**Kick-off: wall plastering machine, 1 m class**

Plastering contractors can't find enough people to render walls. They want a machine that two labourers roll into a room and set up, and that then lays mortar on a bare wall and smooths it in strips 1,000 mm wide. They own their machines and pay for repairs, so worn parts must come off with hand tools and mortar must not ruin anything costly. We plan on 300 machines a year at a selling price of about $9,000.

**What it must do**
- Carry 80 kg of mixed mortar and work up the wall at 100 mm/s or faster.
- Lay coats of 5 to 15 mm in one pass.
- Leave a face true to 4 mm under a 2 m straightedge, while the wall pushes back on the tool with up to 1,000 N.
- Work in rooms with ceilings from 2.7 to 3.5 m, and leave no fixings in floor, wall or ceiling.

**Getting it there**
- It must roll through a 900 mm doorway.
- The complete machine may weigh 180 kg at most, because site hoists take 200 kg with a load margin.
- No loose piece may be longer than 2.1 m, to suit vans and stairwells.

**Supply and safety**
- Site leads are 230 V single phase with IEC 60309 connectors, 16 A, 2P+E. The draw may not exceed 1,300 W.
- The operator must be able to run and stop it from the floor, standing clear.
- Nothing may drop if the power fails.

**Surroundings**
Expect wet, alkaline mortar, dust, uneven floors and rough handling. Machines often stand uncleaned overnight.

Processes, suppliers and the split between made and bought parts are open. Please come back with a layout, the load cases and a frank list of what the machine will not do.

# The design

## What the wall and the mortar ask

Three loads set the structure.
- **Thrust:** 1,000 N from the wall, at any height.
- **Lift:** 80 kg of mortar, a moving head of about 101 kg (estimate) and some 400 N of drag. (80 + 101) × 9.81 + 400 = 2.2 kN.
- **Overhang:** the mortar hangs in front of whatever lifts it.

A 15 mm coat, 1 m wide at 117 mm/s, takes 1.8 l/s.

## Standing firm without fixings

A free-standing frame would need a wide, heavy foot to resist 1,000 N at 3 m. I wedge the machine between floor and ceiling instead. Two foot-pumped rams of 30 mm bore at 40 bar push with 2.83 kN each. Less machine, mortar and return springs, about 3 kN stays on the ceiling pads, or 2.6 kN while drag pulls down. At an assumed friction of 0.5 that holds 1.3 kN sideways. Screw jacks would be cheaper, but their push depends on the operator's arm, while a relief valve limits this one. Each ram has its own check valve. It sits in the release valve, where a torn hose would still loosen the pole, so it must move onto the ram; how the lever then opens it has to be worked out.

The feet have toes that reach forward to x 375 from the cabinet's rear. The centre of mass, at x 306 with the poles up, so lies between the supports before the pads touch.

## Poles stiff enough for a straight wall

Two stainless poles, 80 × 50 × 2 mm, have I = 450,000 mm⁴ each. Over 3.5 m, F·L³/48EI = 5.1 mm at mid-height. As the load travels, that is about 2.8 mm in any 2 m.

| Mast | Error in 2 m | Verdict |
|---|---|---|
| Two stainless 80 × 50 × 2 | 2.8 mm | chosen |
| One such pole | 5.6 mm | over 4 mm |
| Two stainless 60 × 40 × 2 | 6.5 mm | over 4 mm |
| Two aluminium 80 × 50 × 2 | 7.8 mm | over 4 mm |

Stubs and extensions lie nearer the ends, where the bending moment is lower, so their walls are 1.5 mm. Each side has a pole of 1,841 mm, extensions of 540 and 270 mm, and a telescopic top with seven holes 38 mm apart. The top's 228 mm and the jack's useful 85 mm exceed the 270 mm step, so no ceiling height falls between settings. Joints are 40 mm spigots with a 32 mm bore. At an estimated 470 N m they see 470,000/3,709 mm³ = 127 MPa; 304 yields at about 190 MPa, and the welds' fatigue is still to be worked out.

## Climbing on sectional poles

| Lift | For | Against |
|---|---|---|
| Rack and pinion | grows with each pole section, both sides in step | racks must be greased |
| Winch on the base | cheap | rope over the top loads the mast with 4.4 kN; the pulleys move with every ceiling height; mortar gets into the rope |
| Lead screws | accurate | 2.8 m of travel can't be split at simple joints |

One shaft carries two module 2 pinions of 24 teeth, so one motor lifts both sides.
- **Speed:** 1,400 rpm through 30:1 gives 46.7 rpm, or 117 mm/s on a 24 mm pitch radius.
- **Torque:** 2,176 N × 0.024 m = 52 N m. The size 50 worm reducer is rated at 84 N m, which is 3.5 kN of lift.
- **Brake:** the hanging weight asks 1,776 N × 0.024/30 = 1.4 N m at the motor. The spring-applied brake holds 8 N m.

Each rack ends in the middle of a tooth gap, so the pitch runs on across a joint.

Eight acetal rollers guide the head. Their rows lie at 325 and 495 mm, and the trowel's pivot at 412 mm lies almost midway, so wall thrust hardly tilts the head. Overhang does. Taken from the pinions' pitch line, mortar gives 785 N × 341 mm, drag 400 N × 458 mm, and the head about 150 N m (estimate). That totals 600 N m. Over 170 mm and two sides, it is 1.8 kN per loaded roller, on two 6001 bearings. The wall's thrust and the teeth's push can bring the lower front one to about 2.2 kN. Whether acetal stands this without flattening has yet to be calculated; the rear rollers bear on only some 21 mm beside the rack.

## One trowel that spreads, then smooths

Two blades would need two drives and more depth. One blade, leaning back 5°, spreads with a crease on the way up and smooths with its upper edge on the way down. The crease lies level with the pivot, so thrust does not turn the blade. Drag does: 400 N × 30 mm = 12 N m. Two springs of 350 N at 52 mm give 36 N m, of which about 19 N m is left after the weights of arms and trowel.

The ceiling does the switching. It pushes down two feeler arms, whose cranks pass dead centre and hold the trowel tipped. This saves an actuator and its wiring. Two 30 W vibrators help the mortar to settle.

## Getting mortar to the blade

Stiff mortar won't reliably slide, so a belt 790 mm wide carries it through the throat at 0.1 m/s. It must still slide down the 35° tray to the belt; if trials show it sticking, the tray needs a vibrator. The belt passes about 2.2 l/s (estimate). The hopper's top bar rides on two gas struts. At the ceiling they sink 135 mm, the tray flattens to about 3°, and a flag on one strut reverses the lift.

Filled level with the tray's upper edge, the hopper would take only about 37 l, but 80 kg of a light mortar at 1.7 kg/l are 47 l. So a strip on the top bar raises that edge by 42 mm, and a tall cheek on each strut closes the ends to the same height. Filled to 8 mm below it, the hopper gains 34 mm × 0.31 m × 0.99 m = 10 l, which makes 47 l. Mortar at 1.9 kg/l reaches 80 kg at 42 l. The struts' tips stand 4 mm above the new edge and still meet the ceiling first, so the band left there doesn't grow.

## Materials and processes at 300 a year

The price aim rules out hard dies and moulds: at this volume their cost would not come back. Shapes are therefore mostly flat, bent, sawn or turned.

| Family | Material | Process |
|---|---|---|
| Poles, stubs | stainless 304 | sawn box section, laser-cut end plates, turned spigots, welded |
| Racks, pinion shaft | C45 | racks milled and induction hardened; shaft turned |
| Pinions | 42CrMo4 | hobbed, hardened |
| Trowel, hopper, arms | stainless 304 | laser, press brake, turning, tube |
| Base, chassis plates | S235 | sawn tube, laser, welded, painted |
| Cabinet, doors | DC01, mostly 1 mm | laser, press brake, painted |
| Guide rollers | acetal | turned |

Stainless costs more than painted steel, but goes where mortar lies or rollers and wipers would rub off paint. Motors, reducer, pump, gas springs, bearings and switchgear are bought.

## Leads, hoses and control

The switchgear sits in the cabinet behind the rear door, on a plate with a roof. The vibrators' leads leave through glands in the front panel and cross the trowel's pivot. The rams' hoses stay on the base. A radio transmitter has stop, up, down and feed. The receiver's stop relay lies in series with the stop button and opens when the link is lost. Three inductive switches end the stroke, so no encoder is needed.

## Building and mending it

1. Weld base, stubs, poles and chassis. Face the pole ends and bore the sockets after welding.
2. Build the rams into the stubs and bolt these to the base.
3. Fit reducer, shaft, rollers and controls, and lower the chassis over the stubs.
4. Slide the pinions into mesh from outside, then bolt on their bearings.
5. Fit the belt, hang the trowel with its springs slack, and tension them with two screws.
6. Close the cabinet; add screed, hopper and arms.

For service, the same two screws slacken the springs so that the trowel can come off. The pinion shaft's bearings have grease cups on the lid.

## Check against the brief

| Target | Verdict |
|---|---|
| 1,000 mm strip | blade met, 1,000 mm; its outer 105 mm on each side are fed by 32° chutes, to be tested; if mortar sticks there, the belt must be widened |
| 80 kg of mortar | lift met, 2.2 of 3.5 kN; hopper to be tested: it takes 47 l, which is 80 kg at 1.7 kg/l, but gaps of some 25 mm stay open under the tall cheeks and between them and the wall, so how much stays in has to be seen |
| 100 mm/s | met, 117 mm/s |
| Coats of 5 to 15 mm | to be tested; the belt's estimate allows about 19 mm |
| 4 mm in 2 m | to be tested; about 3 mm expected with the joints' give |
| Ceilings 2.7 to 3.5 m | met, 2.65 to 3.7 m |
| No fixings | none used; the pads' grip, 1.0 kN on 2.6 kN or a friction of 0.38, is to be tested on dusty ceilings |
| 900 mm doorway | met sideways, 778 mm deep with the floor stays folded |
| 180 kg | budget 140 kg, sum of the pieces 162 kg; to be weighed |
| Loose pieces up to 2.1 m | met, 1,841 mm |
| 230 V, 16 A inlet | met |
| 1,300 W | not shown: 6.3 A at rated load is 1,449 VA, over the limit above a power factor of 0.9; the draw at the real 2.2 kN must be measured, and a smaller motor fitted if needed |
| Control from the floor | met, by radio |
| Worn parts off with hand tools | missed for the racks, which are welded to their poles; rollers, pinions, belt and trowel unbolt; the racks must be screwed on instead, located so that the pitch still runs on across the joints, and the screws' hold in the thin tubes worked out |
| Nothing costly ruined by mortar | to be tested; lift motor, feed motor and switchgear sit in the cabinet, but the vibrators hang outside in painted aluminium, which mortar attacks at any chip, so they need covers |
| Uneven floors, rough handling, nights uncleaned | jacks and screwed toes set the poles plumb; knocks, and mortar set hard on belt, chain and racks, are to be tested |
| Set-up by two labourers | to be tried with the longest poles |
| No drop on power failure | met by the lift's brake and the rams' check valves |
| $9,000 | not costed; served by parts without hard tools, one lift motor and ceiling-driven switching |

The buyer has yet to say whether these limits will do:
- The smoothing edge stops about 0.5 m above the floor, up to 85 mm higher with the jacks out, and about 0.2 m below the ceiling. With the telescopic tops past their middle hole, the upper gap grows to as much as 0.3 m and the hopper folds only partly. Those bands are finished by hand.
- The screed bar is 1,240 mm long, so an inner corner keeps a strip of at least 120 mm.
- A 15 mm coat on a tall wall can need a second filling.

One I don't accept: the belt lies unguarded in the open hopper. It can draw in a hand, so a grid must cover the hopper, with a switch that stops the feed when it is lifted; whether stiff mortar passes the grid is to be tried. The tall cheeks close the ends, but only the wall closes the front, so away from a wall a lock must keep the feed from starting; what senses the wall, and goes on doing so under splashes of mortar, has to be worked out.

The model that follows has no check valves on the rams, no grid, no lock on the feed, no screwed racks and no covers on the vibrators yet. All five hold up the release, and nobody runs the machine before the first three are made. The weight is then to be added up again; 180 − 162 = 18 kg are in hand.

design.py (build123d, millimetres) builds the pieces and their assembly, and ends with product, the parts list, where each made piece names the folder of its shop programs. Its other words: bodies: what moves as one, the first standing still; joins: how the copies of a body hold; joints: a tree, each at 0 in the pose drawn; stops: copies that meet at the end of a range; loops: pins that close a linkage; couples: gears, screws, belts and cables; springs: their two ends; cables: drawn only; order: each copy with the way it comes from, and how far; show: about six seconds of the product at work; along: threaded on before the wire is fixed; beside: lies by the product; carries: the load of its use; yearly: how many are made in a year; spec: the ratings, loads, sizes and flows of such a product; drives: what moves each axis; tools: tool points with their payload; unit: two parts of one bought reducer or screw. Part 1 of 5:

FILE: design.py
"""Wall plastering robot, 1000 mm class, parked: head down, poles laid on the floor beside it.

x runs toward the wall from the cabinet's rear face, y along the wall, z up.
Large panels and side plates are drawn in the machine's own heights and depths, small pieces about their own axis.
"""
import math
from functools import cache

from build123d import *


PAYLOAD, OIL_BAR = 80, 40                         # kg of mortar; the pump's relief valve
SIDES = (-1, 1)                                   # near, far
X, Y, Z = Vector(1, 0, 0), Vector(0, 1, 0), Vector(0, 0, 1)
CUT = Mode.SUBTRACT
CLEAR = {3: 3.4, 4: 4.5, 5: 5.5, 6: 6.6, 8: 9, 10: 11, 12: 13}
COARSE = {3: 0.5, 4: 0.7, 5: 0.8, 6: 1, 8: 1.25, 10: 1.5, 12: 1.75}
FLATS = {5: 8, 6: 10, 8: 13, 10: 16, 12: 18}
CLINCH_HOLE, PILOT = 8.7, 3.2                     # for M6 clinch nuts and 4.2 tapping screws
SKIN, FLOOR_T, PAN, BEND_R, THIN_WALL = 1, 1.2, 1.5, 2, 1.2
DOWEL_HOLE, PIN_HOLE, TOMMY_D, TOMMY_HOLE = 7.98, 4.98, 8, 7.97     # reamed for press fits

# ---- base
BEAM, BEAM_WALL, BEAM_Z = 40, 1.5, 190
BEAM_LOW, BEAM_TOP = BEAM_Z - BEAM / 2, BEAM_Z + BEAM / 2
REAR_X, REAR_HALF, FRONT_X, FRONT_HALF, RAIL_Y = 50, 455, 470, 440, 310
RAIL_MID = (REAR_X + FRONT_X) / 2
CASTORS = ((REAR_X, -348, 140), (REAR_X, 348, 200), (FRONT_X, -325, 180), (FRONT_X, 325, 180))   # x, y, swivel
WHEEL_D, TRAIL = 128, 32
BUFFER_XS = (115, 367)
SLEEVE = {8: 14, 10: 18, 12: 20}                  # crush sleeves in the beams, by bolt
PUMP_Y, PUMP_BOLTS = -185, (-35, 35)
PEDAL_PIVOT, VALVE_PIVOT = (45, 100), (40, 328)
STAY, STAY_X, STAY_Y, STAY_Z, STAY_SLOPE = 25, -15, 434, 216, 50
STAY_TAIL, STAY_L, STAY_REACH, STAY_KNOB, STAY_FOLD, STAY_DROP = 18, 150, 243, 132, 140, 12
SPIKE_D, SPIKE_L, GRIP_L, STAY_LIP, LUG_T, WASHER_T = 12, 225, 73, 3, 4, 1.6
GAUGE_X, GAUGE_Y, GAUGE_EYE_Y, GAUGE_SWING = 545, 405, 483, (-43, 195)
STRAP_Y, STRAP_BOLT = 405, (92, 150)

# ---- poles and jacks
POLE_X, POLE_Y, POLE_D, POLE_W, POLE_WALL, END_T = 240, 360, 80, 50, 1.5, 6
MAIN_WALL, SOCKET_T = 2, END_T - 0.5              # socket plates are faced to the pole's length after welding
STUB_LOW, STUB_TOP = 118, 665
MODULE, PINION_TEETH, RACK, BACKLASH, RACK_SHORT = 2, 24, 15, 0.2, 0.2
PITCH = math.pi * MODULE
STUB_TEETH, POLE_TEETH, LONG_TEETH, SHORT_TEETH = 47, 293, 86, 43          # stub, pole and its two extensions
POLE_L, LONG_L, SHORT_L = POLE_TEETH * PITCH, LONG_TEETH * PITCH, SHORT_TEETH * PITCH
POLE_TOP = STUB_TOP + POLE_L + LONG_L + SHORT_L
RACK_X = POLE_X - POLE_D / 2
SPIGOT_D, SPIGOT_BORE, SPIGOT_H, DOWEL_AT = 40, 32, 40, 30
LONG_SPIGOT_H, SOCKET_D, SOCKET_NOSE, SOCKET_PLAY = 100, 44, 42.5, 0.05
SPIGOT_TAIL, TAIL_BORE, TAIL_ROOT = 40, 43.5, 12  # a long spigot reaches into its own tube
LAND_L, LAND_PLAY, PLUG_WELD = 16, 0.2, 12        # lands on the inner ends of sockets and long spigots are plug welded to both sides of the tube
LAND_D, LAND_FLATS = [POLE_W - 2 * wall - LAND_PLAY for wall in (POLE_WALL, MAIN_WALL)]
LAND_END = LAND_L + (LAND_D - SOCKET_D) / 2       # a socket's land runs out at 45 degrees
MOUNT_XS, MOUNT_T, SHIM_T, SHOE_TOP = (184, 296), 4, 1, 272
TOP_PLUG, STOP_UP, NECK_D, NECK_H = 60, 45, 38, 76                         # under and over the pole's end
TOP_PIN_UP, TOP_PIN_D, PROP_WALL = 65, 8, 1.5
DISC_D, STOP_T, PAD_PLATE_T, CEILING_PAD_T = 76, 5, 3, 6
PROP_D, PROP_L, PROP_STEP, PROP_HOLES, PROP_SET = 31.75, 330, 38, 7, 3     # the telescopic top is drawn at its middle hole
PROP_TOP = NECK_H + PROP_SET * PROP_STEP
CEILING = POLE_TOP + PROP_TOP + PAD_PLATE_T + CEILING_PAD_T                # the pads, with the jacks in
STORE_XS, STORE_YS = (930, 1010, 750, 840), (-90, -90, 40, 40)             # where the poles and their extensions lie
JACK, RAM_D, RAM_BORE, RAM_ROD, RAM_LOW, GLAND_IN, SKIRT, PISTON_H = 100, 40, 30, 20, 84, 11, 53, 11
GLAND_THREAD, OIL_WAY, RAM_LEAD = (35, 1.5), 5, 6.5               # the thread clears the O-ring, and a cone of 15 degrees leads it in
RAM_MOUTH, RAM_MOUTH_ANGLE, RAM_EDGE_R = 36, 20, 5                # the mouth is coned and the bore's edge rounded for the O-ring, to ISO 3601-2
RAM_CONE_Z, RAM_RUN_OUT = GLAND_IN + 6, 2                         # the hone runs out in a like cone at the cap's end
RAM_SPRING_D, RAM_SPRING_WIRE, RAM_SPRING_FREE = 28.5, 2.2, 224   # 58 N with the jack in
PISTON_Z = RAM_LOW + GLAND_IN + JACK
RAM_TOP = PISTON_Z + SKIRT + PISTON_H
PORT_UP, FOOT_Z, FOOT_H, FOOT_D, FOOT_BOSS, STUD = 11, 15, 46, 80, 30, 16
ROD_SEAT, ROD_TAP, FOOT_RECESS = 20, 18, 9
ROD_L = PISTON_Z - FOOT_Z - ROD_SEAT
TOE_L, TOE_ANGLE, TOE_T, TOE_NUT_Z, TOE_NUT_L = 188, 44, 6, 18, 30         # the feet reach forward past the centre of mass
TOE_GUIDE_AT, TOE_GUIDE_D, TOE_GUIDE_L = 120, 8, 212

# ---- cabinet
CAB_D, CAB_HALF, CAB_Z, LID_Z, LID_SKIRT, LID_GAP, CORNER_R = 520, 460, 280, 540, 27, 0.5, 4
FLOOR_Z, ROOF_Z, INSIDE = CAB_Z + FLOOR_T, LID_Z - SKIN, CAB_HALF - SKIN
FRONT_T, FRONT_IN, PLATE_T, TOP_T, PLATE_GAP = 2, CAB_D - 2, 3, 6, 76
PLATE_REAR, PLATE_TOP, RIM_Z, RIB_Y = 98, ROOF_Z - TOP_T, CAB_Z + 30, 160
INNER_Y, OUTER_Y = POLE_Y - (PLATE_GAP + PLATE_T) / 2, POLE_Y + (PLATE_GAP + PLATE_T) / 2
CROSS, CROSS_TOP = 30, FLOOR_Z + 30
SLOT_W, SLOT_TOP, WELL_W, WELL_D = 80, 448, 100, 78
FITTING_WAY = 20                                  # clears each ram's hose fitting while the buffers give
SHELL_SCREW, SCREED_BOLTS = (48, 321), ((425, 296), (490, 296))
LID_SCREW_X, REST_PAD_X = 497, 75
DOOR_OUT, HINGE_OFF, HINGE_SPAN = 13, 6.5, 110
SIDE_DOOR, SIDE_DOOR_X, SIDE_DOOR_Z, SIDE_LATCH_X = (273, 182), 178.5, 420, 98
REAR_DOOR, REAR_DOOR_Y, REAR_DOOR_Z, REAR_LATCH_Y = (480, 212), 160, 405, -35
LATCH_HOLE, LATCH_SCREWS, CAM_DROP, CAM_REACH, CAM_LAP = (18.4, 90.4), (-50, 50), 35, 22, 10
CAM_BACK, TONGUE_T = DOOR_OUT + SKIN + 0.1, 2.5
DOOR_GAP, GASKET_W, GASKET_H = 2, 6, 3            # each door's rim bites a third into its foam gasket
VENT_D, HOOD_HALF, HOOD_D, HOOD_ZS = 108, 66, 24, (380, 508)      # the lift motor's air
STOP_BUTTON, BUTTONS = (217, 440), ((150, 435), (110, 435), (70, 435))
INLET_Y, INLET_Z, INLET_SCREWS = -325, 439, (60, 88)
TOP_SWITCH, POLE_SWITCH, LOW_SWITCH = (402, 355), (POLE_X, 521), (50, 294)      # each trips 18 before its stop
SWITCH_GAP, SWITCH_L, FLAG_Y, FLAG_T = 2, 45, 490, 3
EARTH_STUD, BOND_L = (45, -300), 12
PANEL_X, PANEL_YS, PANEL_TOP, DIN_Z = 100 - SKIN, (-120, 395), 536, 350     # control plate
PANEL_SCREWS, PANEL_SCREW_Z, DIN_SCREWS = (-100, 95, 330), 303, (-60, 260)
BOARD, BOARD_AT, BOARD_HOLES, STANDOFF = (150, 72), (-10, 470), (140, 62), 8
BOARD_PLUGS = {"supply": 34, "overload": 17, "up": 0, "down": -17, "feed": -34}      # along the board's lower edge
BOARD_PLUGS_ABOVE = {"bottom": 54, "buttons": 28, "pole": 3, "top": -14, "remote": -44}
RECEIVER, RECEIVER_AT, RECEIVER_SCREWS = (56, 72, 32), (102, 462), (-43, 43)
AERIAL_AT, REMOTE_AT = (66, 335), (690, 300)
GREASE_WAY, GREASE_HOLE = (114, 480), 9
CONTACTOR = (44, 60, 62)
DIN_UNITS = {"breaker": (-28, (36, 84, 74)), "supply": (12, (36, 84, 58)), "up": (56, CONTACTOR), "down": (102, CONTACTOR),      # place and size
             "overload": (148, (44, 68, 66)), "fuse": (181, (18, 78, 62)), "feed": (213, CONTACTOR), "terminals": (254, (32, 56, 46))}
WAY_Z, TIE_H, TIE_XS, LOOM_Y = 430, 9.5, (150, 300), 300          # the cables' way over the pinion shaft
LIFT_Y, FEED_Y, SHAKE_Y, SWITCH_Y, LIFT_Z = *[DIN_UNITS[k][0] for k in ("overload", "feed", "terminals")], 287, 480
POLE_LEAD = (262, 512)
PANEL_GROMMETS = ((LIFT_Y, LIFT_Z), (FEED_Y, WAY_Z), (SHAKE_Y, WAY_Z), (SWITCH_Y, WAY_Z), POLE_LEAD)

# ---- lift drive
PITCH_R = MODULE * PINION_TEETH / 2
SHAFT_X, SHAFT_Z = RACK_X - RACK + MODULE - PITCH_R, STUB_TOP - 42 * PITCH
PINION_W, SHAFT_D, JOURNAL, SHAFT_HALF = 30, 25, 20, 436
BEARING_Y, BEARING_BOLTS, RING_IN, RING_SCREW = OUTER_Y + PLATE_T / 2, (-45, 45), 2.3, 29
REDUCER_KEY, PINION_KEY = (8, 7, 70), (6, 6, 28)                  # DIN 6885: width, height, length
REDUCER_SLOT, PINION_SLOT = [(w - 0.03, h, length) for w, h, length in (REDUCER_KEY, PINION_KEY)]     # P9: the keys are tapped in
REDUCER_KEYWAY, PINION_KEYWAY, HUB_KEYWAY, AXLE_TAP = 4, 3.5, 2.8, 15     # depths
WORM_CENTRES, REDUCER_HALF, REDUCER_PCD, LIFT_RATIO = 50, 43, 85, 30
TREAD_D, ROLLER_PLAY, SIDE_PLAY, ROLLER_HALF = 60, 0.1, 0.5, 33
RACK_WELD = 3                                     # room for the fillet welds on each side of the rack
ROLLERS = [(POLE_X + k * (POLE_D / 2 + TREAD_D / 2 + ROLLER_PLAY), z) for k in SIDES for z in (325, 495)]
LOADED_ROLLERS, AXLE_HOLE = ROLLERS[1:3], 6.1                     # upper rear and lower front: they take the head's overhang

# ---- on the lid
WIPER_T, POLE_PLATE_T = 3, 5
POLE_PLATE_TOP = LID_Z + WIPER_T + POLE_PLATE_T
LIFT = POLE_TOP + STOP_UP - POLE_PLATE_TOP
POLE_SCREWS = ((172, 308), (303, 308), (303, 444), (193, 444))
CUP_X, CUP_Y, CUP_FLANGE_D, CUP_FLANGE_T, CUP_THREAD = 132, 356, 92, 3, 66
CUP_FLOOR, CAP_THREAD_L, CAP_DEPTH, SLEEVE_DEPTH = 5, 25, 29, 135
REST_WIRE, REST_R = 4, 7
ARM_X, ARM_Y, ARM_Z, ARM_SLOPE, ARM_SWING = 225, 428, 586, 46, 46
ARM_D, ARM_TAIL, SLEEVE_L, ARM_TUBE_D, ARM_L, CLAMP_AT, SOCKET_L = 26, 41.2, 165, 19, 468, 147, 60
PIVOT_D, BUSH_D, BUSH_L, LUG_GAP, ARM_WALL = 16, 20, 8, 31, 2
PAD_T, PAD_SCREWS, FEELER_D, FEELER_H = 5, (48, 36), 60, 52
CRANK_R, CRANK_ANGLE = 58, -40                    # with the arm down, the crank lies 2.5 degrees past dead centre
LEVER_T, LEVER_Y, SHOULDER, LINK_BODY = 8, 511.5, 12, (50, 150)
LINK_Y = LEVER_Y + (LEVER_T + SHOULDER) / 2

# ---- trowel and feed
TROWEL_HALF, TROWEL_X, TROWEL_Z, TROWEL_TILT, COAT_X = 500, 615, 412, 5, 645
BLADE_T, BLADE_OUT, BLADE_LOW, BLADE_TOP, CREASE, SKIRT_ANGLE = 2, 30, -78, 98, -1, 10      # about the pivot
SCRAPER_X, SCRAPER_H, LIP_TOP, WEB_OUT, WEB_ZS = -1, 12, 119.6, 2, (-72, 50)                # about the pivot
BRACKET_Y, BRACKET_T, TRUNNION_D, TRUNNION_BUSH = 484.5, 5, 20, 24
LEVER_EYE, STOP_PIN, HANDLE_AT = (530, 598), (548, 500), (522, 570)
STOP_D, STOP_CONE, STOP_FROM, STOP_HEAD, STOP_THREAD, TOMMY_AT, TOMMY_HALF = 24, 30, 510, 30, 24, 18, 60
HANDLE_D, HANDLE_STEM, HANDLE_L, HANDLE_BEND, HANDLE_ANGLE = 10, 28, 88, 15, 56
STUB_SQUARE, STUB_TAP, SPROCKET_FLAT, SPROCKET_FLAT_L = 15, 14, 5, 11
WING_Y, WING_T, WING_FRONT, WING_TIP = 502, 3, 640, 602
WING_BOLTS, WING_FOOT = ((447, 442), (447, 502)), (440, 429, 513)
WING_BAR, WING_BAR_H, WING_BAR_TAP, BOLT_Y = 20, 16, 16, 384      # BOLT_Y lies beside the outer plate
SPRING_Y, SPRING_DOWN, SPRING_D, SPRING_WIRE, SPRING_COILS, SPRING_FREE = 418, -52, 36, 4, 5, 86
SEAT_T, SEAT_H, JACK_SCREW_L, CUP_DEPTH = 3, 12, 40, 8
VIBRATOR_Y, VIBRATOR_BOLTS, VIBRATOR_AXIS, GLAND_Y, GLAND_Z = 130, (40, 76), 36, 105, 318
BELT_SEAT, SEAT_12 = 23.99, 12.006                # M7 and k5, for bearings 6901 and 6001
SEAT_DEPTH, SEAL_D, BELT_BEARING_W, CUP_D, CUP_NOSE = 12, 15, 6, 32, 28      # a lip seal 15 x 24 x 5 lies before each bearing
IDLE_ROLLER, DRIVE_ROLLER, BELT_ROLLER_D, BELT_HALF, BELT_EDGE = (560, 578), (608, 548), 32, 392, 395
CHEEK_Y, CHEEK_T, CHEEK_BOLTS, APRON = 396, 4, ((BOLT_Y, 475), (BOLT_Y, 519)), (630, 515)
TAKE_UP_Y, TAKE_UP, TAKE_UP_L = 407, 6, 50        # the screws' place, their travel and length
SPROCKET_TEETH, SPROCKET_R, CHAIN_Y, CHAIN_SLOPE, CHAIN_LINKS = 11, 16.9, -420, 35, 50        # 06B
CHAIN_PITCH, CHAIN_W, CHAIN_JOINT, CHAIN_WAY = 9.525, 13.5, 3.3, 21         # ISO 606: over the pins, and more at the joint; the openings for it
CHAIN_SPAN = (CHAIN_LINKS - SPROCKET_TEETH) / 2 * CHAIN_PITCH
CHAIN_POSTS, CHAIN_POST_L, THROAT_HALF = (35, 70), 35, 498
FEED_BOLTS = 74                                   # 90 mm gearhead
GUARD_SCREWS, GUARD_Z = (-300, 0, 300), 520
GUARD_STEP = 19                                   # clears the belt at full take-up
SCREED_HALF, SCREED_LOW, SCREED_TOP, SCREED_ARM_T = 620, 246, 322, 4

# ---- hopper
BAR_X, BAR_Z, BAR_D, HOPPER_SLOPE, HOPPER_L, HOPPER_HALF = 332, 802, 32, 35, 298, 495
BAR_CAP_D = 38                                    # the caps' rims keep the struts' eyes on the bar
TRAY_UNDER = -BAR_D / 2 - PAN
STRUT_X, STRUT_Y, STRUT_D, STRUT_LOW, COLLAR_Z, STRUT_TIP, FOLD = 362, 484, 32, 470, 737, 838, 135
STRUT_FOOT, FOOT_FLOOR, GAS_D, GAS_L, EYE_T = (221, 308), 6, 28, 360, 5
POST, POST_Y, POST_BOLTS, SLOT_DOWN, RAIL_T, FIN_T = 16, 172, (462, 518), 32.5, 4, 3
GUIDE_X, GUIDE_Z, GUIDE = 390, 487, 25
ADJUSTER_DOWN, ADJUSTER_L = 22, 16                # the wing screws under the tray
CHEEK_TOP, CHEEK_LOW, CHEEK_FRONT, CHEEK_RIM = 834, 652, 636, 30      # under the struts' tips; folded, still over the wings' feet
GUIDE_SCREWS = [(GUIDE_X, GUIDE_Z + 7 * k) for k in SIDES]


def polar(r, angle, centre=(0, 0)):
    return centre[0] + r * math.cos(math.radians(angle)), centre[1] + r * math.sin(math.radians(angle))


def bearing_of(a, b):
    """Direction from a to b, in degrees."""
    return math.degrees(math.atan2(b[1] - a[1], b[0] - a[0]))


def corners(w, h):
    return [(i * w / 2, j * h / 2) for i in SIDES for j in SIDES]


# ---- places that follow from the sizes
ARM_PIVOT, TROWEL_PIVOT = (ARM_X, ARM_Z), (TROWEL_X, TROWEL_Z)
CRANK_PIN = polar(CRANK_R, CRANK_ANGLE, ARM_PIVOT)
LINK_L, LINK_ANGLE = math.dist(CRANK_PIN, LEVER_EYE), bearing_of(CRANK_PIN, LEVER_EYE)
LEVER_L, LEVER_ANGLE = math.dist(TROWEL_PIVOT, LEVER_EYE), bearing_of(TROWEL_PIVOT, LEVER_EYE)
PIVOTS_APART = math.dist(TROWEL_PIVOT, ARM_PIVOT)     # the trowel is tipped furthest with crank and link in line
TROWEL_FLIP = LEVER_ANGLE - bearing_of(TROWEL_PIVOT, ARM_PIVOT) + math.degrees(math.acos((LEVER_L**2 + PIVOTS_APART**2 - (CRANK_R + LINK_L)**2) / (2 * LEVER_L * PIVOTS_APART)))
STOP_AT, HANDLE_ON = [polar(math.dist(p, TROWEL_PIVOT), bearing_of(TROWEL_PIVOT, p) - LEVER_ANGLE) for p in (STOP_PIN, HANDLE_AT)]      # on the lever
STOP_TOUCH = 6 + (LEVER_Y + LEVER_T / 2 - STOP_FROM) * math.tan(math.radians(STOP_CONE))      # the cone's radius at the lever's face
ARM_END = polar(ARM_L, 180 - ARM_SLOPE, ARM_PIVOT)
REST_L = (ARM_Z + CLAMP_AT * math.sin(math.radians(ARM_SLOPE - ARM_SWING)) - LID_Z - 2) / math.cos(math.radians(ARM_SLOPE - ARM_SWING))
SPRING_END = polar(WEB_OUT - SEAT_T, TROWEL_TILT, polar(SPRING_DOWN, 90 + TROWEL_TILT, TROWEL_PIVOT))
CUP_AT = FRONT_IN + JACK_SCREW_L - CUP_DEPTH
SPRING_L = round(SPRING_END[0] - CUP_AT - SEAT_T - SPRING_D / 2 * math.tan(math.radians(TROWEL_TILT)), 1)
FEED_MOTOR = polar(CHAIN_SPAN, 180 + CHAIN_SLOPE, DRIVE_ROLLER)
BELT_SPAN, BELT_ANGLE = math.dist(IDLE_ROLLER, DRIVE_ROLLER), bearing_of(IDLE_ROLLER, DRIVE_ROLLER)
POST_X, RAIL_PLANE = CAB_D + POST / 2, POST_Y + POST / 2 + SHOULDER - 0.3 - RAIL_T / 2
PIN_DROP = (SLOT_DOWN + (POST_X - BAR_X) * math.sin(math.radians(HOPPER_SLOPE))) / math.cos(math.radians(HOPPER_SLOPE))
PIN_Z = BAR_Z - PIN_DROP
SLOT_ENDS = [math.sqrt((POST_X - BAR_X)**2 + drop**2 - SLOT_DOWN**2) for drop in (PIN_DROP - FOLD, PIN_DROP)]
WING_BAR_AT, BAR_BOLTS = (CAB_D + WING_BAR / 2, TROWEL_Z), ((POST_Y, TROWEL_Z), (BOLT_Y, TROWEL_Z))
FRONT_NUTS = [(s * y, z) for s in SIDES for y, z in (*BAR_BOLTS, *CHEEK_BOLTS, *[(POST_Y, z) for z in POST_BOLTS])]
CHAIN_ZS = [DRIVE_ROLLER[1] - (DRIVE_ROLLER[0] - CAB_D + FRONT_T / 2) * math.tan(math.radians(CHAIN_SLOPE)) + s * SPROCKET_R / math.cos(math.radians(CHAIN_SLOPE)) for s in SIDES]
TAKE_UP_HEAD = polar(-CUP_D / 2 - TAKE_UP_L, BELT_ANGLE, DRIVE_ROLLER)
RIB_AT = SLOT_ENDS[0] - 14 - RAIL_T
FOLDED_SLOPE = math.atan2(PIN_DROP - FOLD, POST_X - BAR_X) - math.atan2(SLOT_DOWN, SLOT_ENDS[0])
ADJUSTER_TIP = (CAB_D - BAR_X + (ADJUSTER_DOWN - TRAY_UNDER) * math.sin(FOLDED_SLOPE)) / math.cos(FOLDED_SLOPE) - 0.15
TOE_GUIDE = polar(TOE_GUIDE_AT, -TOE_ANGLE, (POLE_X, POLE_Y))
CHAIN_POST_AT = [polar(k, 180 + CHAIN_SLOPE, DRIVE_ROLLER) for k in CHAIN_POSTS]


# ======== sketches and features ========

def outline(*points):
    """A face through corners (x, y), or (x, y, radius) where rounded."""
    with BuildSketch() as face:
        Polygon(*[p[:2] for p in points], align=None)
        for x, y, r in [p for p in points if len(p) == 3]:
            fillet(face.vertices().sort_by_distance((x, y, 0))[0], r)
    return face.sketch


def rounded(x0, x1, y0, y1, r):
    return outline((x0, y0, r), (x1, y0, r), (x1, y1, r), (x0, y1, r))


def folded(path, t, r=BEND_R):
    """The section of a sheet with bends of inner radius r; the metal lies to the left of the path."""
    ways = [(Vector(b) - Vector(a)).normalized() for a, b in zip(path, path[1:])]
    left = [Z.cross(w) * t for w in ways]
    one, other = [path[0]], [tuple(Vector(path[0]) + left[0])[:2]]
    for p, a, b, u, v in zip(path[1:], ways, ways[1:], left, left[1:]):
        outer = a.cross(b).Z > 0
        one.append((*p, r + t if outer else r))
        other.append((*tuple(Vector(p) + (u + v) / (1 + a.dot(b)))[:2], r if outer else r + t))
    return outline(*one, path[-1], tuple(Vector(path[-1]) + left[-1])[:2], *other[::-1])


def stadium(length, width, at=(0, 0), angle=0):
    """A slot whose centres lie at 'at' and 'length' further on."""
    with BuildSketch() as face:
        with Locations(polar(length / 2, angle, at)):
            SlotCenterToCenter(length, width, rotation=angle)
    return face.sketch


def polygon(across, sides=6):
    with BuildSketch() as face:
        RegularPolygon(across / 2, sides, major_radius=False)
    return face.sketch


def box_section(w, h, wall):
    with BuildSketch() as face:
        RectangleRounded(w, h, 2 * wall)
        RectangleRounded(w - 2 * wall, h - 2 * wall, wall, mode=CUT)
    return face.sketch


def raise_z(face, z0, z1, mode=Mode.ADD):
    extrude(Plane.XY.offset(z0) * face, z1 - z0, dir=Z, mode=mode)


def raise_y(face, y0, y1, mode=Mode.ADD):
    """The face is drawn in (x, z)."""
    extrude(Plane.XZ.offset(-y0) * face, y1 - y0, dir=Y, mode=mode)


def raise_x(face, x0, x1, mode=Mode.ADD):
    """The face is drawn in (y, z)."""
    extrude(Plane.YZ.offset(x0) * face, x1 - x0, dir=X, mode=mode)


def plate(face, t, mode=Mode.ADD):
    raise_z(face, -t / 2, t / 2, mode)


def turned(*profile, mode=Mode.ADD, about=Plane.XY):
    """Revolves the profile (radius, z)."""
    revolve(about.location * (Plane.XZ * outline(*profile)), Axis(about.origin, about.z_dir), mode=mode)


def block(x0, x1, y0, y1, z0, z1, mode=Mode.ADD):
    with Locations(((x0 + x1) / 2, (y0 + y1) / 2, (z0 + z1) / 2)):
        Box(abs(x1 - x0), abs(y1 - y0), abs(z1 - z0), mode=mode)


def rods(d, way, length, *starts, mode=Mode.ADD):
    with Locations(*[Plane(p, z_dir=way) for p in starts]):
        Cylinder(d / 2, length, align=(Align.CENTER, Align.CENTER, Align.MIN), mode=mode)


def bores(d, way, depth, *starts):
    rods(d, way, depth, *starts, mode=CUT)


def holes(d, *points, way=Z, reach=60):
    """Holes through all that lies within reach of the points."""
    bores(d, way, 2 * reach, *[Vector(p) - way * reach for p in points])


def drilled(d, way, depth, start):
    """A blind hole with the drill's point."""
    turned((0, 0), (d / 2, 0), (d / 2, depth), (0, depth + 0.3 * d), mode=CUT, about=Plane(start, z_dir=way))


def tapped(d, way, depth, start, pitch=None):
    """A blind thread, drilled three pitches deeper."""
    pitch = pitch or COARSE[d]
    bores(d, way, depth, start)
    drilled(round(d - pitch, 1), way, depth + 3 * pitch, start)


def tube(d, bore, z0, z1):
    turned((bore / 2, z0), (d / 2, z0), (d / 2, z1), (bore / 2, z1))


def tray(w, h, top, depth, t=SKIN):
    """A pan that is open downward: face at z = top, four flanges that lap at the corners."""
    inset = BEND_R + t                                # the corners' welds are left out
    raise_y(folded([(w / 2, top - depth), (w / 2, top), (-w / 2, top), (-w / 2, top - depth)], t), inset - h / 2, h / 2 - inset)
    raise_x(folded([(h / 2, top - depth), (h / 2, top), (-h / 2, top), (-h / 2, top - depth)], t), inset - w / 2, w / 2 - inset)
    for s in SIDES:
        block(s * w / 2, s * (w / 2 - t), t + 0.1 - h / 2, h / 2 - t - 0.1, top - depth, top - inset)
        block(-w / 2, w / 2, s * h / 2, s * (h / 2 - t), top - depth, top - inset)


def pole_window(y, play):
    """The opening for a pole and its rack."""
    x0, x1, half, rack = RACK_X - play, POLE_X + POLE_D / 2 + play, POLE_W / 2 + play, RACK / 2 + play
    return outline((x0, y - half, 2), (x1, y - half, 2), (x1, y + half, 2), (x0, y + half, 2), (x0, y + rack),
                   (x0 - RACK, y + rack), (x0 - RACK, y - rack), (x0, y - rack))


# ======== base ========

@cache
def make_rear_beam():
    with BuildPart() as part:
        raise_y(box_section(BEAM, BEAM, BEAM_WALL), -REAR_HALF, REAR_HALF)
        holes(SLEEVE[12], *[(0, y) for x, y, _ in CASTORS if x == REAR_X])
        holes(SLEEVE[8], *[(0, PUMP_Y + k) for k in PUMP_BOLTS])
    return part.part


@cache
def make_front_beam():
    with BuildPart() as part:
        raise_y(box_section(BEAM, BEAM, BEAM_WALL), -FRONT_HALF, FRONT_HALF)
        holes(SLEEVE[12], *[(0, y) for x, y, _ in CASTORS if x == FRONT_X])
    return part.part


@cache
def make_side_rail():
    half = (FRONT_X - REAR_X - BEAM) / 2
    with BuildPart() as part:
        raise_x(box_section(BEAM, BEAM, BEAM_WALL), -half, half)
        holes(SLEEVE[8], *[(x - RAIL_MID, 0) for x in BUFFER_XS])
        holes(SLEEVE[10], *[(x - RAIL_MID, 0) for x in MOUNT_XS], way=Y)
    return part.part


def crush_sleeve(bolt):
    with BuildPart() as part:
        tube(SLEEVE[bolt], CLEAR[bolt], 0, BEAM)
    return part.part


@cache
def make_small_sleeve():
    return crush_sleeve(8)


@cache
def make_stub_sleeve():
    return crush_sleeve(10)


@cache
def make_castor_sleeve():
    return crush_sleeve(12)


def short_sleeve():
    with BuildPart() as part:
        tube(SLEEVE[8], 8.2, -STAY / 2, STAY / 2)
    return part.part


@cache
def make_short_sleeve():
    return short_sleeve()


@cache
def make_stay_lug():
    face, top = REAR_X - BEAM / 2 - STAY_X, BEAM_TOP - STAY_Z
    with BuildPart() as part:
        plate(outline((face, top - 36), (face, top), (face + 22, top), (face + 22, top + 14, 4), (face - 15, 24, 8),
                      (-18, 20, 14), (-18, -14, 14), (20, top - 36, 6)), LUG_T)
        holes(8.3, (0, 0))
    return part.part


@cache
def make_stay_tube():
    with BuildPart() as part:
        raise_z(box_section(STAY, STAY, BEAM_WALL), -STAY_TAIL, STAY_L)
        holes(SLEEVE[8], (0, 0, 0), way=Y)
        bores(7, X, STAY, (0, 0, STAY_KNOB))
    return part.part


@cache
def make_stay_end():
    r = STAY / 2 - BEAM_WALL - 0.1
    with BuildPart() as part:
        turned((6.1, -32), (r - 1, -32), (r, -31), (r, 0), (12, 0), (12, STAY_LIP - 0.5), (11.5, STAY_LIP), (6.6, STAY_LIP), (6.1, STAY_LIP - 0.5))
        bores(5, X, STAY, (0, 0, STAY_KNOB - STAY_L))
    return part.part


@cache
def make_stay_spike():
    with BuildPart() as part:
        turned((0, -SPIKE_L), (5, -SPIKE_L), (SPIKE_D / 2, 1 - SPIKE_L), (SPIKE_D / 2, -8), (1, 0), (0, 0))
    return part.part


@cache
def make_stay_grip():
    with BuildPart() as part:
        turned((5.97, 0), (8, 0), (9, 1), (9, GRIP_L - 1), (8, GRIP_L), (5.97, GRIP_L))
    return part.part


@cache
def make_strap_tab():
    top = BEAM_LOW - STRAP_BOLT[1]
    with BuildPart() as part:
        plate(outline((-54, top), (-54, 0, 4), (-35, -15, 4), (15, -15, 4), (15, top, 4)), LUG_T)
        holes(CLEAR[8], (0, 0))
    return part.part


@cache
def make_gauge_arm():
    with BuildPart() as part:
        raise_x(box_section(STAY, STAY, BEAM_WALL), FRONT_X + BEAM / 2 - GAUGE_X, 18)
        holes(SLEEVE[8], (0, 0))
    return part.part


@cache
def make_gauge_sleeve():
    return short_sleeve()


@cache
def make_gauge_bar():
    reach = GAUGE_EYE_Y - GAUGE_Y
    with BuildPart() as part:
        raise_x(box_section(STAY, STAY, BEAM_WALL), -14, reach + 14)
        holes(SLEEVE[8], (0, 0), (reach, 0))
    return part.part


# ======== stubs, poles and jacks ========

@cache
def make_stub_tube():
    with BuildPart() as part:
        raise_z(box_section(POLE_D, POLE_W, POLE_WALL), 0, STUB_TOP - END_T - STUB_LOW)
        holes(14, (0, 0, RAM_TOP + PORT_UP - STUB_LOW), way=Y)
    return part.part


def pole_tube(wall, low, length, inset):
    """The lower socket or spigot ends at inset. Plug welds fill the holes and are dressed flush, as the wipers and the pole switch pass over them."""
    with BuildPart() as part:
        raise_z(box_section(POLE_D, POLE_W, wall), low, length - SOCKET_T)
        holes(PLUG_WELD, (0, 0, inset - LAND_L / 2), (0, 0, length - LONG_SPIGOT_H + LAND_L / 2), way=Y)
    return part.part


@cache
def make_pole_tube():
    return pole_tube(MAIN_WALL, SOCKET_T, POLE_L, LONG_SPIGOT_H)


@cache
def make_long_extension_tube():
    return pole_tube(POLE_WALL, END_T, LONG_L, SPIGOT_TAIL)


@cache
def make_short_extension_tube():
    return pole_tube(POLE_WALL, END_T, SHORT_L, SPIGOT_TAIL)


def rack(teeth):
    """Teeth toward -x. Each end lies in the middle of a gap, so the teeth run on from pole to pole; it stops short, so that poles stand on their plates."""
    slope, line = math.tan(math.radians(20)), MODULE - RACK
    root, tip = PITCH / 4 + BACKLASH / 2 - 1.25 * MODULE * slope, PITCH / 4 + BACKLASH / 2 + MODULE * slope
    tooth = ((line + 1.25 * MODULE, root), (-RACK, tip), (-RACK, PITCH - tip), (line + 1.25 * MODULE, PITCH - root))
    with BuildPart() as part:
        raise_y(outline((0, RACK_SHORT), (tooth[0][0], RACK_SHORT), *[(x, z + k * PITCH) for k in range(teeth) for x, z in tooth],
                        (tooth[0][0], teeth * PITCH - RACK_SHORT), (0, teeth * PITCH - RACK_SHORT)), -RACK / 2, RACK / 2)
    return part.part


@cache
def make_stub_rack():
    return rack(STUB_TEETH)


@cache
def make_pole_rack():
    return rack(POLE_TEETH)


@cache
def make_long_extension_rack():
    return rack(LONG_TEETH)


@cache
def make_short_extension_rack():
    return rack(SHORT_TEETH)


def end_plate(t, hole, dowel_hole):
    with BuildPart() as part:
        raise_z(rounded(-POLE_D / 2, POLE_D / 2, -POLE_W / 2, POLE_W / 2, 2 * POLE_WALL), 0, t)
        holes(hole, (0, 0))
        holes(dowel_hole, (DOWEL_AT, 0))
    return part.part


@cache
def make_spigot_plate():
    return end_plate(END_T, SPIGOT_D + 0.3, DOWEL_HOLE)


@cache
def make_socket_plate():
    return end_plate(SOCKET_T, SOCKET_NOSE + 0.2, 8.3)


@cache
def make_ram_plate():  # the small hole drains the stub
    return end_plate(END_T, RAM_D + 0.3, 8.3)


def spigot(high, *tail):
    """tail is the profile under the plate, from the bore outward."""
    r, bore = (SPIGOT_D - SOCKET_PLAY) / 2, SPIGOT_BORE / 2
    with BuildPart() as part:
        turned(*tail, (r, -END_T), (r, high - 3), (r - 1.5, high), (bore, high))
    return part.part


@cache
def make_spigot():
    return spigot(SPIGOT_H, (SPIGOT_BORE / 2, -END_T - 3), (22, -END_T - 3), (22, -END_T))


@cache
def make_long_spigot():
    bore, hollow, land = SPIGOT_BORE / 2, TAIL_BORE / 2, LAND_D / 2
    return spigot(LONG_SPIGOT_H, (bore, -TAIL_ROOT), (hollow, bore - hollow - TAIL_ROOT), (hollow, -SPIGOT_TAIL),
                  (land - 0.5, -SPIGOT_TAIL), (land, 1 - SPIGOT_TAIL), (land, -END_T))


@cache
def make_socket():
    """z = 0 is the pole's end; the nose passes through the plate. The land fits an extension's tube, and its two flats the pole's thicker one."""
    r, bore, nose, land, low = SOCKET_D / 2, SPIGOT_D / 2, SOCKET_NOSE / 2, LAND_D / 2, -LONG_SPIGOT_H
    with BuildPart() as part:
        turned((bore, low), (land - 0.5, low), (land, low + 1), (land, low + LAND_L), (r, low + LAND_END),
               (r, -SOCKET_T), (nose, -SOCKET_T), (nose, -0.5), (bore + 0.5, -0.5), (bore, -1))
        for s in SIDES:
            block(-land, land, s * LAND_FLATS / 2, s * LAND_D, low, low + LAND_END, CUT)
    return part.part


@cache
def make_top_spigot():
    """Stands in the topmost socket; it carries the head's stop and guides the telescopic top."""
    r, bore, neck = (SPIGOT_D - SOCKET_PLAY) / 2, SPIGOT_BORE / 2, NECK_D / 2
    with BuildPart() as part:
        turned((bore, -TOP_PLUG), (r - 1.5, -TOP_PLUG), (r, 3 - TOP_PLUG), (r, 0), (24, 0), (24, 4), (r, 4), (r, STOP_UP),
               (neck, STOP_UP), (neck, NECK_H - 0.5), (neck - 0.5, NECK_H), (bore, NECK_H))
        holes(TOP_PIN_D + 0.2, (0, 0, TOP_PIN_UP), way=X)
    return part.part


@cache
def make_top_stop():
    with BuildPart() as part:
        tube(DISC_D, NECK_D + 0.3, 0, STOP_T)
    return part.part


@cache
def make_prop_tube():
    with BuildPart() as part:
        tube(PROP_D, PROP_D - 2 * PROP_WALL, -PROP_L, 0)
        holes(TOP_PIN_D + 0.2, *[(0, 0, TOP_PIN_UP - NECK_H - k * PROP_STEP) for k in range(PROP_HOLES)], way=X)
    return part.part


@cache
def make_pad_plate():
    with BuildPart() as part:
        rods(DISC_D, Z, PAD_PLATE_T, (0, 0, 0))
    return part.part


def mount_plate(t):
    with BuildPart() as part:
        plate(rounded(-72, 72, -26, 26, 6), t)
        holes(CLEAR[10], *[(x - POLE_X, 0) for x in MOUNT_XS])
    return part.part


@cache
def make_mount_plate():
    return mount_plate(MOUNT_T)


@cache
def make_stub_shim():  # none to three of them set each stub to its guide rollers
    return mount_plate(SHIM_T)


@cache
def make_stub_shoe():
    depth, half = STRAP_Y - POLE_Y - POLE_W / 2, 37
    with BuildPart() as part:
        raise_z(folded([(half, 0), (half, depth), (-half, depth), (-half, 0)], PAN), 0, SHOE_TOP - STUB_LOW)
    return part.part


@cache
def make_tie_strap():
    with BuildPart() as part:
        plate(outline((-16, 20, 3), (-16, -25, 3), (48, -44, 4), (50, -21, 10), (210, -52, 2), (210, -25, 2)), PLATE_T)
        holes(CLEAR[8], (0, 0))
    return part.part


@cache
def make_ram_barrel():
    crest, core, top = GLAND_THREAD[0] / 2, (GLAND_THREAD[0] - GLAND_THREAD[1]) / 2, RAM_TOP - RAM_LOW
    mouth, bore, slope = RAM_MOUTH / 2, RAM_BORE / 2, math.tan(math.radians(RAM_MOUTH_ANGLE))
    with BuildPart() as part:
        turned((mouth, 0), (RAM_D / 2, 0), (RAM_D / 2, top), (bore + RAM_RUN_OUT * slope, top), (bore, top - RAM_RUN_OUT),
               (bore, RAM_CONE_Z + RAM_LEAD, RAM_EDGE_R), (core, RAM_CONE_Z), (core, GLAND_IN + 3), (crest, GLAND_IN + 3), (crest, (mouth - crest) / slope))
    return part.part


@cache
def make_ram_cap():
    with BuildPart() as part:
        turned((0, 0), (18, 0), (20, 2), (20, 21), (19, 22), (0, 22))
        drilled(OIL_WAY, Z, PORT_UP + 3, (0, 0, 0))
        tapped(10, -X, 10, (20, 0, PORT_UP), pitch=1)     # hose port M10 x 1
        drilled(OIL_WAY, -X, 20, (20, 0, PORT_UP))
    return part.part


@cache
def make_ram_gland():
    r, crest = RAM_ROD / 2 + 0.04, GLAND_THREAD[0] / 2
    with BuildPart() as part:
        turned((r, -16), (20, -16), (22, -14), (22, 0), (crest - 1.2, 0), (crest - 1.2, 3), (crest, 3),
               (crest, GLAND_IN - 1), (crest - 1, GLAND_IN), (r, GLAND_IN))
        for s in SIDES:
            drilled(4, Z, 6, (16 * s, 0, -16))            # for a pin spanner
    return part.part


@cache
def make_piston():
    r, mid = RAM_BORE / 2 - 0.05, SKIRT + PISTON_H / 2
    with BuildPart() as part:
        turned((0, 0), (11.2, 0), (11.5, 0.3), (11.5, SKIRT), (r, SKIRT), (r, mid - 1.7), (12.9, mid - 1.7), (12.9, mid + 1.7),
               (r, mid + 1.7), (r, SKIRT + PISTON_H - 1), (r - 1, SKIRT + PISTON_H), (0, SKIRT + PISTON_H))
        tapped(12, Z, STUD + 4, (0, 0, 0))
    return part.part


@cache
def make_ram_rod():
    top, r = ROD_L, RAM_ROD / 2
    with BuildPart() as part:
        turned((0, 0), (r - 0.5, 0), (r, 0.5), (r, top - 0.5), (r - 0.5, top), (4.7, top), (4.7, top + 4), (6, top + 4),
               (6, top + STUD - 1.2), (4.8, top + STUD), (0, top + STUD))
        tapped(8, Z, ROD_TAP, (0, 0, 0))
    return part.part


@cache
def make_jack_foot():
    r, boss, seat = FOOT_D / 2, FOOT_BOSS / 2, RAM_ROD / 2 + 0.025
    with BuildPart() as part:
        turned((7, 0), (r - 1, 0), (r, 1), (r, 5), (r - 2, 7), (boss, 10), (boss, FOOT_H - 1), (boss - 1, FOOT_H), (seat + 0.5, FOOT_H), (seat, FOOT_H - 0.5),
               (seat, ROD_SEAT), (CLEAR[8] / 2, ROD_SEAT), (CLEAR[8] / 2, FOOT_RECESS), (7, FOOT_RECESS))
    return part.part


@cache
def make_foot_toe():
    """Stands on edge between the foot's boss and the levelling screw."""
    root, tip, top = FOOT_BOSS / 2, TOE_L - FLATS[10] / 2, FOOT_H - 1
    with BuildPart() as part:
        plate(outline((root, 11), (tip, TOE_NUT_Z + 8), (tip, top), (root, top)), TOE_T)
    return part.part


@cache
def make_toe_guide():  # keeps the foot from turning
    with BuildPart() as part:
        rods(TOE_GUIDE_D, Z, TOE_GUIDE_L, (0, 0, 0))
    return part.part


@cache
def make_guide_tab():
    with BuildPart() as part:
        raise_z(outline((-12, -11, 10), (12, -11, 10), (12, RAIL_Y - TOE_GUIDE[1]), (-12, RAIL_Y - TOE_GUIDE[1])), -LUG_T, 0)
        holes(TOE_GUIDE_D + 1, (0, 0))
    return part.part


@cache
def make_ram_spring():
    with BuildPart() as part:
        tube(RAM_SPRING_D, RAM_SPRING_D - 2 * RAM_SPRING_WIRE, 0, JACK + SKIRT)
    return part.part


# ======== chassis and cabinet ========

@cache
def make_floor_pan():
    inset, rim, (ear_x, ear_z) = BEND_R + FLOOR_T, RIM_Z, SHELL_SCREW
    with BuildPart() as part:
        raise_x(folded([(-INSIDE, ear_z + 12), (-INSIDE, CAB_Z), (INSIDE, CAB_Z), (INSIDE, ear_z + 12)], FLOOR_T), SKIN + inset + 2, FRONT_IN)
        raise_y(outline((0, rim), (ear_x - 24, rim), (ear_x - 12, ear_z + 12), (ear_x + 12, ear_z + 12), (ear_x + 24, rim), (CAB_D, rim),
                        (CAB_D, LID_Z), (0, LID_Z)), -CAB_HALF, CAB_HALF, CUT)
        raise_y(folded([(SKIN, CAB_Z + 16), (SKIN, CAB_Z), (20, CAB_Z)], FLOOR_T), inset - INSIDE, INSIDE - inset)
        block(0, WELL_D, PUMP_Y - SLOT_W / 2, PUMP_Y + SLOT_W / 2, CAB_Z, rim, CUT)
        block(0, 8, PUMP_Y - WELL_W / 2 - 2, PUMP_Y + WELL_W / 2 + 2, CAB_Z, rim, CUT)
        for s in SIDES:
            raise_z(pole_window(s * POLE_Y, 2), CAB_Z, FLOOR_Z, CUT)
            raise_z(stadium(FITTING_WAY, FITTING_WAY, (POLE_X, s * (POLE_Y - POLE_W / 2)), -90 * s), CAB_Z, FLOOR_Z, CUT)
        holes(CLINCH_HOLE, *[(x, 0, z) for x, z in (SHELL_SCREW, *SCREED_BOLTS)], way=Y, reach=CAB_HALF)
        holes(CLEAR[6], (*EARTH_STUD, CAB_Z))
        holes(12.3, (*AERIAL_AT, CAB_Z))
        for x in (150, 255):                          # the motor's air leaves here, and water drains
            for y in range(-75, 16, 18):
                raise_z(stadium(75, 8, (x, y)), CAB_Z, FLOOR_Z, CUT)
    return part.part


@cache
def make_front_panel():
    inset = BEND_R + FRONT_T
    with BuildPart() as part:
        raise_y(folded([(CAB_D, CAB_Z), (CAB_D, ROOF_Z), (CAB_D - 36, ROOF_Z)], FRONT_T), inset - INSIDE, INSIDE - inset)
        raise_z(folded([(CAB_D - 20, -INSIDE), (CAB_D, -INSIDE), (CAB_D, INSIDE), (CAB_D - 20, INSIDE)], FRONT_T), RIM_Z, ROOF_Z - inset)
        holes(CLINCH_HOLE, *[(CAB_D, y, z) for y, z in FRONT_NUTS], way=X, reach=5)
        holes(CLINCH_HOLE, (LID_SCREW_X, 0, ROOF_Z), reach=5)
        holes(PILOT, *[(CAB_D, y, GUARD_Z) for y in GUARD_SCREWS], way=X, reach=5)
        holes(12.3, *[(CAB_D, s * GLAND_Y, GLAND_Z) for s in SIDES], way=X, reach=5)
        holes(CLEAR[6], *[(CAB_D, s * y, z) for s in SIDES for y, z in WING_BOLTS], way=X, reach=5)
        holes(CLEAR[8], *[(CAB_D, s * SPRING_Y, SPRING_END[1]) for s in SIDES], way=X, reach=5)
        holes(VENT_D, (CAB_D, 0, SHAFT_Z + WORM_CENTRES), way=X, reach=5)
        y, half = CHAIN_Y - CHAIN_JOINT / 2, CHAIN_WAY / 2
        for z in CHAIN_ZS:
            raise_x(rounded(y - half, y + half, z - half, z + half, 2), FRONT_IN, CAB_D, CUT)
    return part.part

@cache
def make_vent_hood():  # open downward
    (low, top), front, inset = HOOD_ZS, CAB_D + HOOD_D, BEND_R + SKIN
    with BuildPart() as part:
        raise_z(folded([(CAB_D, -HOOD_HALF), (front, -HOOD_HALF), (front, HOOD_HALF), (CAB_D, HOOD_HALF)], SKIN), low, top - inset)
        raise_y(folded([(front, top - 20), (front, top), (CAB_D, top)], SKIN), inset - HOOD_HALF, HOOD_HALF - inset)
        block(CAB_D, front - inset, -HOOD_HALF, HOOD_HALF, top - SKIN, top)
        for s in SIDES:
            block(CAB_D, front - inset, s * HOOD_HALF, s * (HOOD_HALF - SKIN), low, top - SKIN - 0.1)
    return part.part


@cache
def make_panel_rib():
    back, top = FRONT_IN - 32, ROOF_Z - FRONT_T
    with BuildPart() as part:
        plate(outline((back, FLOOR_Z), (FRONT_IN, FLOOR_Z), (FRONT_IN, top - 4), (FRONT_IN - 4, top), (back, top)), FRONT_T)
    return part.part


@cache
def make_cable_bridge():  # keeps the leads off the pinion shaft
    rear, front, top = BUFFER_XS[0] + 6, BUFFER_XS[1] - 6, WAY_Z - TIE_H
    with BuildPart() as part:
        raise_y(folded([(front, CROSS_TOP), (front, top), (rear, top), (rear, CROSS_TOP)], SKIN), FEED_Y - 12, SWITCH_Y + 12)
    return part.part


@cache
def make_cross_tube():
    with BuildPart() as part:
        raise_y(box_section(CROSS, CROSS, BEAM_WALL), -BEARING_Y - 10, BEARING_Y + 10)
        bores(PILOT, -X, CROSS, *[(0, y, PANEL_SCREW_Z - FLOOR_Z - CROSS / 2) for y in PANEL_SCREWS])
    return part.part


def carriage_holes(window_front):
    """What the plates on both sides of a pole share: the shaft's way, the axles' holes and a window."""
    holes(56, (SHAFT_X, SHAFT_Z))
    holes(AXLE_HOLE, *LOADED_ROLLERS)
    for x, z in [r for r in ROLLERS if r not in LOADED_ROLLERS]:      # slots, to take out the play on the pole
        plate(stadium(4, CLEAR[6], (x - 2, z)), PLATE_T, CUT)
    plate(rounded(228, window_front, 352, 468, 16), PLATE_T, CUT)


@cache
def make_inner_plate():
    a, b = BUFFER_XS[0] + CROSS / 2, BUFFER_XS[1] - CROSS / 2
    with BuildPart() as part:
        plate(outline((PLATE_REAR + 2, CROSS_TOP), (a, CROSS_TOP), (a, FLOOR_Z), (b, FLOOR_Z), (b, CROSS_TOP), (b + CROSS, CROSS_TOP),
                      (b + CROSS, 470), (330, PLATE_TOP), (PLATE_REAR + 22, PLATE_TOP)), PLATE_T)
        carriage_holes(358)
        holes(12.3, POLE_SWITCH)
        holes(FITTING_WAY, (POLE_X, FLOOR_Z))
    return part.part


@cache
def make_outer_plate():
    a, b = BUFFER_XS[0] + CROSS / 2, BUFFER_XS[1] - CROSS / 2
    with BuildPart() as part:
        plate(outline((PLATE_REAR + 2, CROSS_TOP), (a, CROSS_TOP), (a, FLOOR_Z), (b, FLOOR_Z), (b, CROSS_TOP), (b + CROSS, CROSS_TOP),
                      (FRONT_IN, 340), (FRONT_IN, 520), (480, 520), (330, PLATE_TOP), (PLATE_REAR + 2, PLATE_TOP)), PLATE_T)
        carriage_holes(396)
        holes(CLEAR[10], *[(SHAFT_X + k, SHAFT_Z) for k in BEARING_BOLTS])
        plate(rounded(414, 500, 352, 386, 12), PLATE_T, CUT)
        holes(42, FEED_MOTOR)
        holes(GREASE_HOLE, GREASE_WAY)
        for x, z in corners(FEED_BOLTS, FEED_BOLTS):      # slots, to tension the chain
            plate(stadium(4, CLEAR[6], polar(-2, CHAIN_SLOPE, (FEED_MOTOR[0] + x, FEED_MOTOR[1] + z)), CHAIN_SLOPE), PLATE_T, CUT)
    return part.part


@cache
def make_top_plate():
    with BuildPart() as part:
        plate(outline((112, 312, 4), (160, 297, 4), (318, 297, 4), (318, 455, 4), (178, 455, 4), (112, 408, 4)), TOP_T)
        plate(pole_window(POLE_Y, 2), TOP_T, CUT)
        plate(rounded(206, 290, 410, 436, 8), TOP_T, CUT)
        holes(6, *POLE_SCREWS)
        holes(12, (CUP_X, CUP_Y))                         # M12 x 1
    return part.part


@cache
def make_reducer_plate():
    a, b = BUFFER_XS[0] + CROSS / 2, BUFFER_XS[1] - CROSS / 2
    with BuildPart() as part:
        plate(outline((a - 22, CROSS_TOP), (a, CROSS_TOP), (a, FLOOR_Z), (b, FLOOR_Z), (b, CROSS_TOP), (b + 22, CROSS_TOP), (b + 22, 325, 4),
                      (SHAFT_X + 55, 362, 10), (SHAFT_X + 50, SHAFT_Z + 50, 12), (a - 22, SHAFT_Z + 50, 12)), PLATE_T)
        holes(50, (SHAFT_X, SHAFT_Z))
        holes(CLEAR[8], *[polar(REDUCER_PCD / 2, angle, (SHAFT_X, SHAFT_Z)) for angle in range(45, 360, 90)])
    return part.part


@cache
def make_lever_well():
    half = WELL_W / 2 + SKIN
    with BuildPart() as part:
        raise_z(folded([(SKIN + 0.5, -half), (WELL_D + SKIN, -half), (WELL_D + SKIN, half), (SKIN + 0.5, half)], SKIN), FLOOR_Z, ROOF_Z - 0.5)
        bores(12.3, Y, WELL_W, (LOW_SWITCH[0], 0, LOW_SWITCH[1]))
    return part.part


def doorway(latch, hinge_side, low, top=497):
    """A door's opening, with the tab that the latch's tongue grips."""
    tab, z = latch - CAM_REACH, SIDE_DOOR_Z - CAM_DROP
    edge = tab - CAM_LAP - 2
    return outline((edge, low, 8), (hinge_side, low, 8), (hinge_side, top, 8), (edge, top, 8), (edge, z + 8, 2), (tab, z + 8, 2), (tab, z - 14, 2), (edge, z - 14, 2))


@cache
def make_shell():
    with BuildPart() as part:
        raise_z(folded([(CAB_D, CAB_HALF), (0, CAB_HALF), (0, -CAB_HALF), (CAB_D, -CAB_HALF)], SKIN, CORNER_R), CAB_Z, ROOF_Z - 1)
        raise_y(doorway(SIDE_LATCH_X, 304, 345), -CAB_HALF, CAB_HALF, CUT)
        raise_x(doorway(REAR_LATCH_Y, 386, 312), 0, SKIN, CUT)
        raise_x(rounded(PUMP_Y - SLOT_W / 2, PUMP_Y + SLOT_W / 2, CAB_Z - 10, SLOT_TOP, 2), 0, SKIN, CUT)
        holes(CLEAR[6], *[(x, 0, z) for x, z in (SHELL_SCREW, *SCREED_BOLTS)], way=Y, reach=CAB_HALF)
        holes(PILOT, *[(x, 0, z) for x, z in GUIDE_SCREWS], way=Y, reach=CAB_HALF)
        holes(12.3, (TOP_SWITCH[0], CAB_HALF, TOP_SWITCH[1]), way=Y)
        holes(22, (0, INLET_Y, INLET_Z), way=X)
        holes(PILOT, *[(0, INLET_Y + y, INLET_Z + z) for y, z in corners(*INLET_SCREWS)], way=X)
    return part.part


@cache
def make_lid():
    out, inset, low = LID_GAP + SKIN, BEND_R + SKIN, LID_Z - LID_SKIRT
    half = CAB_HALF + out                             # the skirts lap at the corners; their welds are left out
    with BuildPart() as part:
        raise_x(folded([(half, low), (half, LID_Z), (-half, LID_Z), (-half, low)], SKIN), inset - out, CAB_D)
        raise_y(folded([(20, LID_Z), (-out, LID_Z), (-out, low)], SKIN), inset - half, half - inset)
        block(-out, SKIN - out, -half, half, low, LID_Z - inset)
        for s in SIDES:
            block(SKIN + 0.1 - out, inset, s * half, s * (half - SKIN), low, LID_Z - inset)
            raise_z(pole_window(s * POLE_Y, 2), ROOF_Z, LID_Z, CUT)
            holes(CLEAR[6], *[(x, s * y, LID_Z) for x, y in POLE_SCREWS], reach=2)
            holes(CLEAR[12], (CUP_X, s * CUP_Y, LID_Z))
        holes(CLEAR[6], (LID_SCREW_X, 0, LID_Z))
    return part.part


def latch_holes(x, y):
    with Locations((x, y, DOOR_OUT)):
        Box(*LATCH_HOLE, 4, mode=CUT)
    holes(CLEAR[3], *[(x, y + k) for k in LATCH_SCREWS])


def window(inset):
    return outline((-61 + 1.2 * inset, inset - 62, 2), (94 - 0.8 * inset, inset - 62, 24 - inset), (122 - 1.2 * inset, 62 - inset, 2), (-35 + 0.8 * inset, 62 - inset, 18 - inset))


@cache
def make_side_door():
    with BuildPart() as part:
        tray(*SIDE_DOOR, DOOR_OUT, DOOR_OUT - DOOR_GAP)
        latch_holes(SIDE_LATCH_X - SIDE_DOOR_X, 0)
        raise_z(window(10), 0, DOOR_OUT, CUT)
    return part.part


@cache
def make_rear_door():
    with BuildPart() as part:
        tray(*REAR_DOOR, DOOR_OUT, DOOR_OUT - DOOR_GAP)
        latch_holes(REAR_DOOR_Y - REAR_LATCH_Y, SIDE_DOOR_Z - REAR_DOOR_Z)
        holes(22.4, *[(REAR_DOOR_Y - y, z - REAR_DOOR_Z) for y, z in (STOP_BUTTON, *BUTTONS)])      # 22 mm buttons
    return part.part


@cache
def make_door_window():
    with BuildPart() as part:
        raise_z(window(0), 0, 2)
    return part.part


@cache
def make_rating_plate():
    with BuildPart() as part:
        raise_z(rounded(-49, 49, -63, 63, 3), 0, 1)
    return part.part
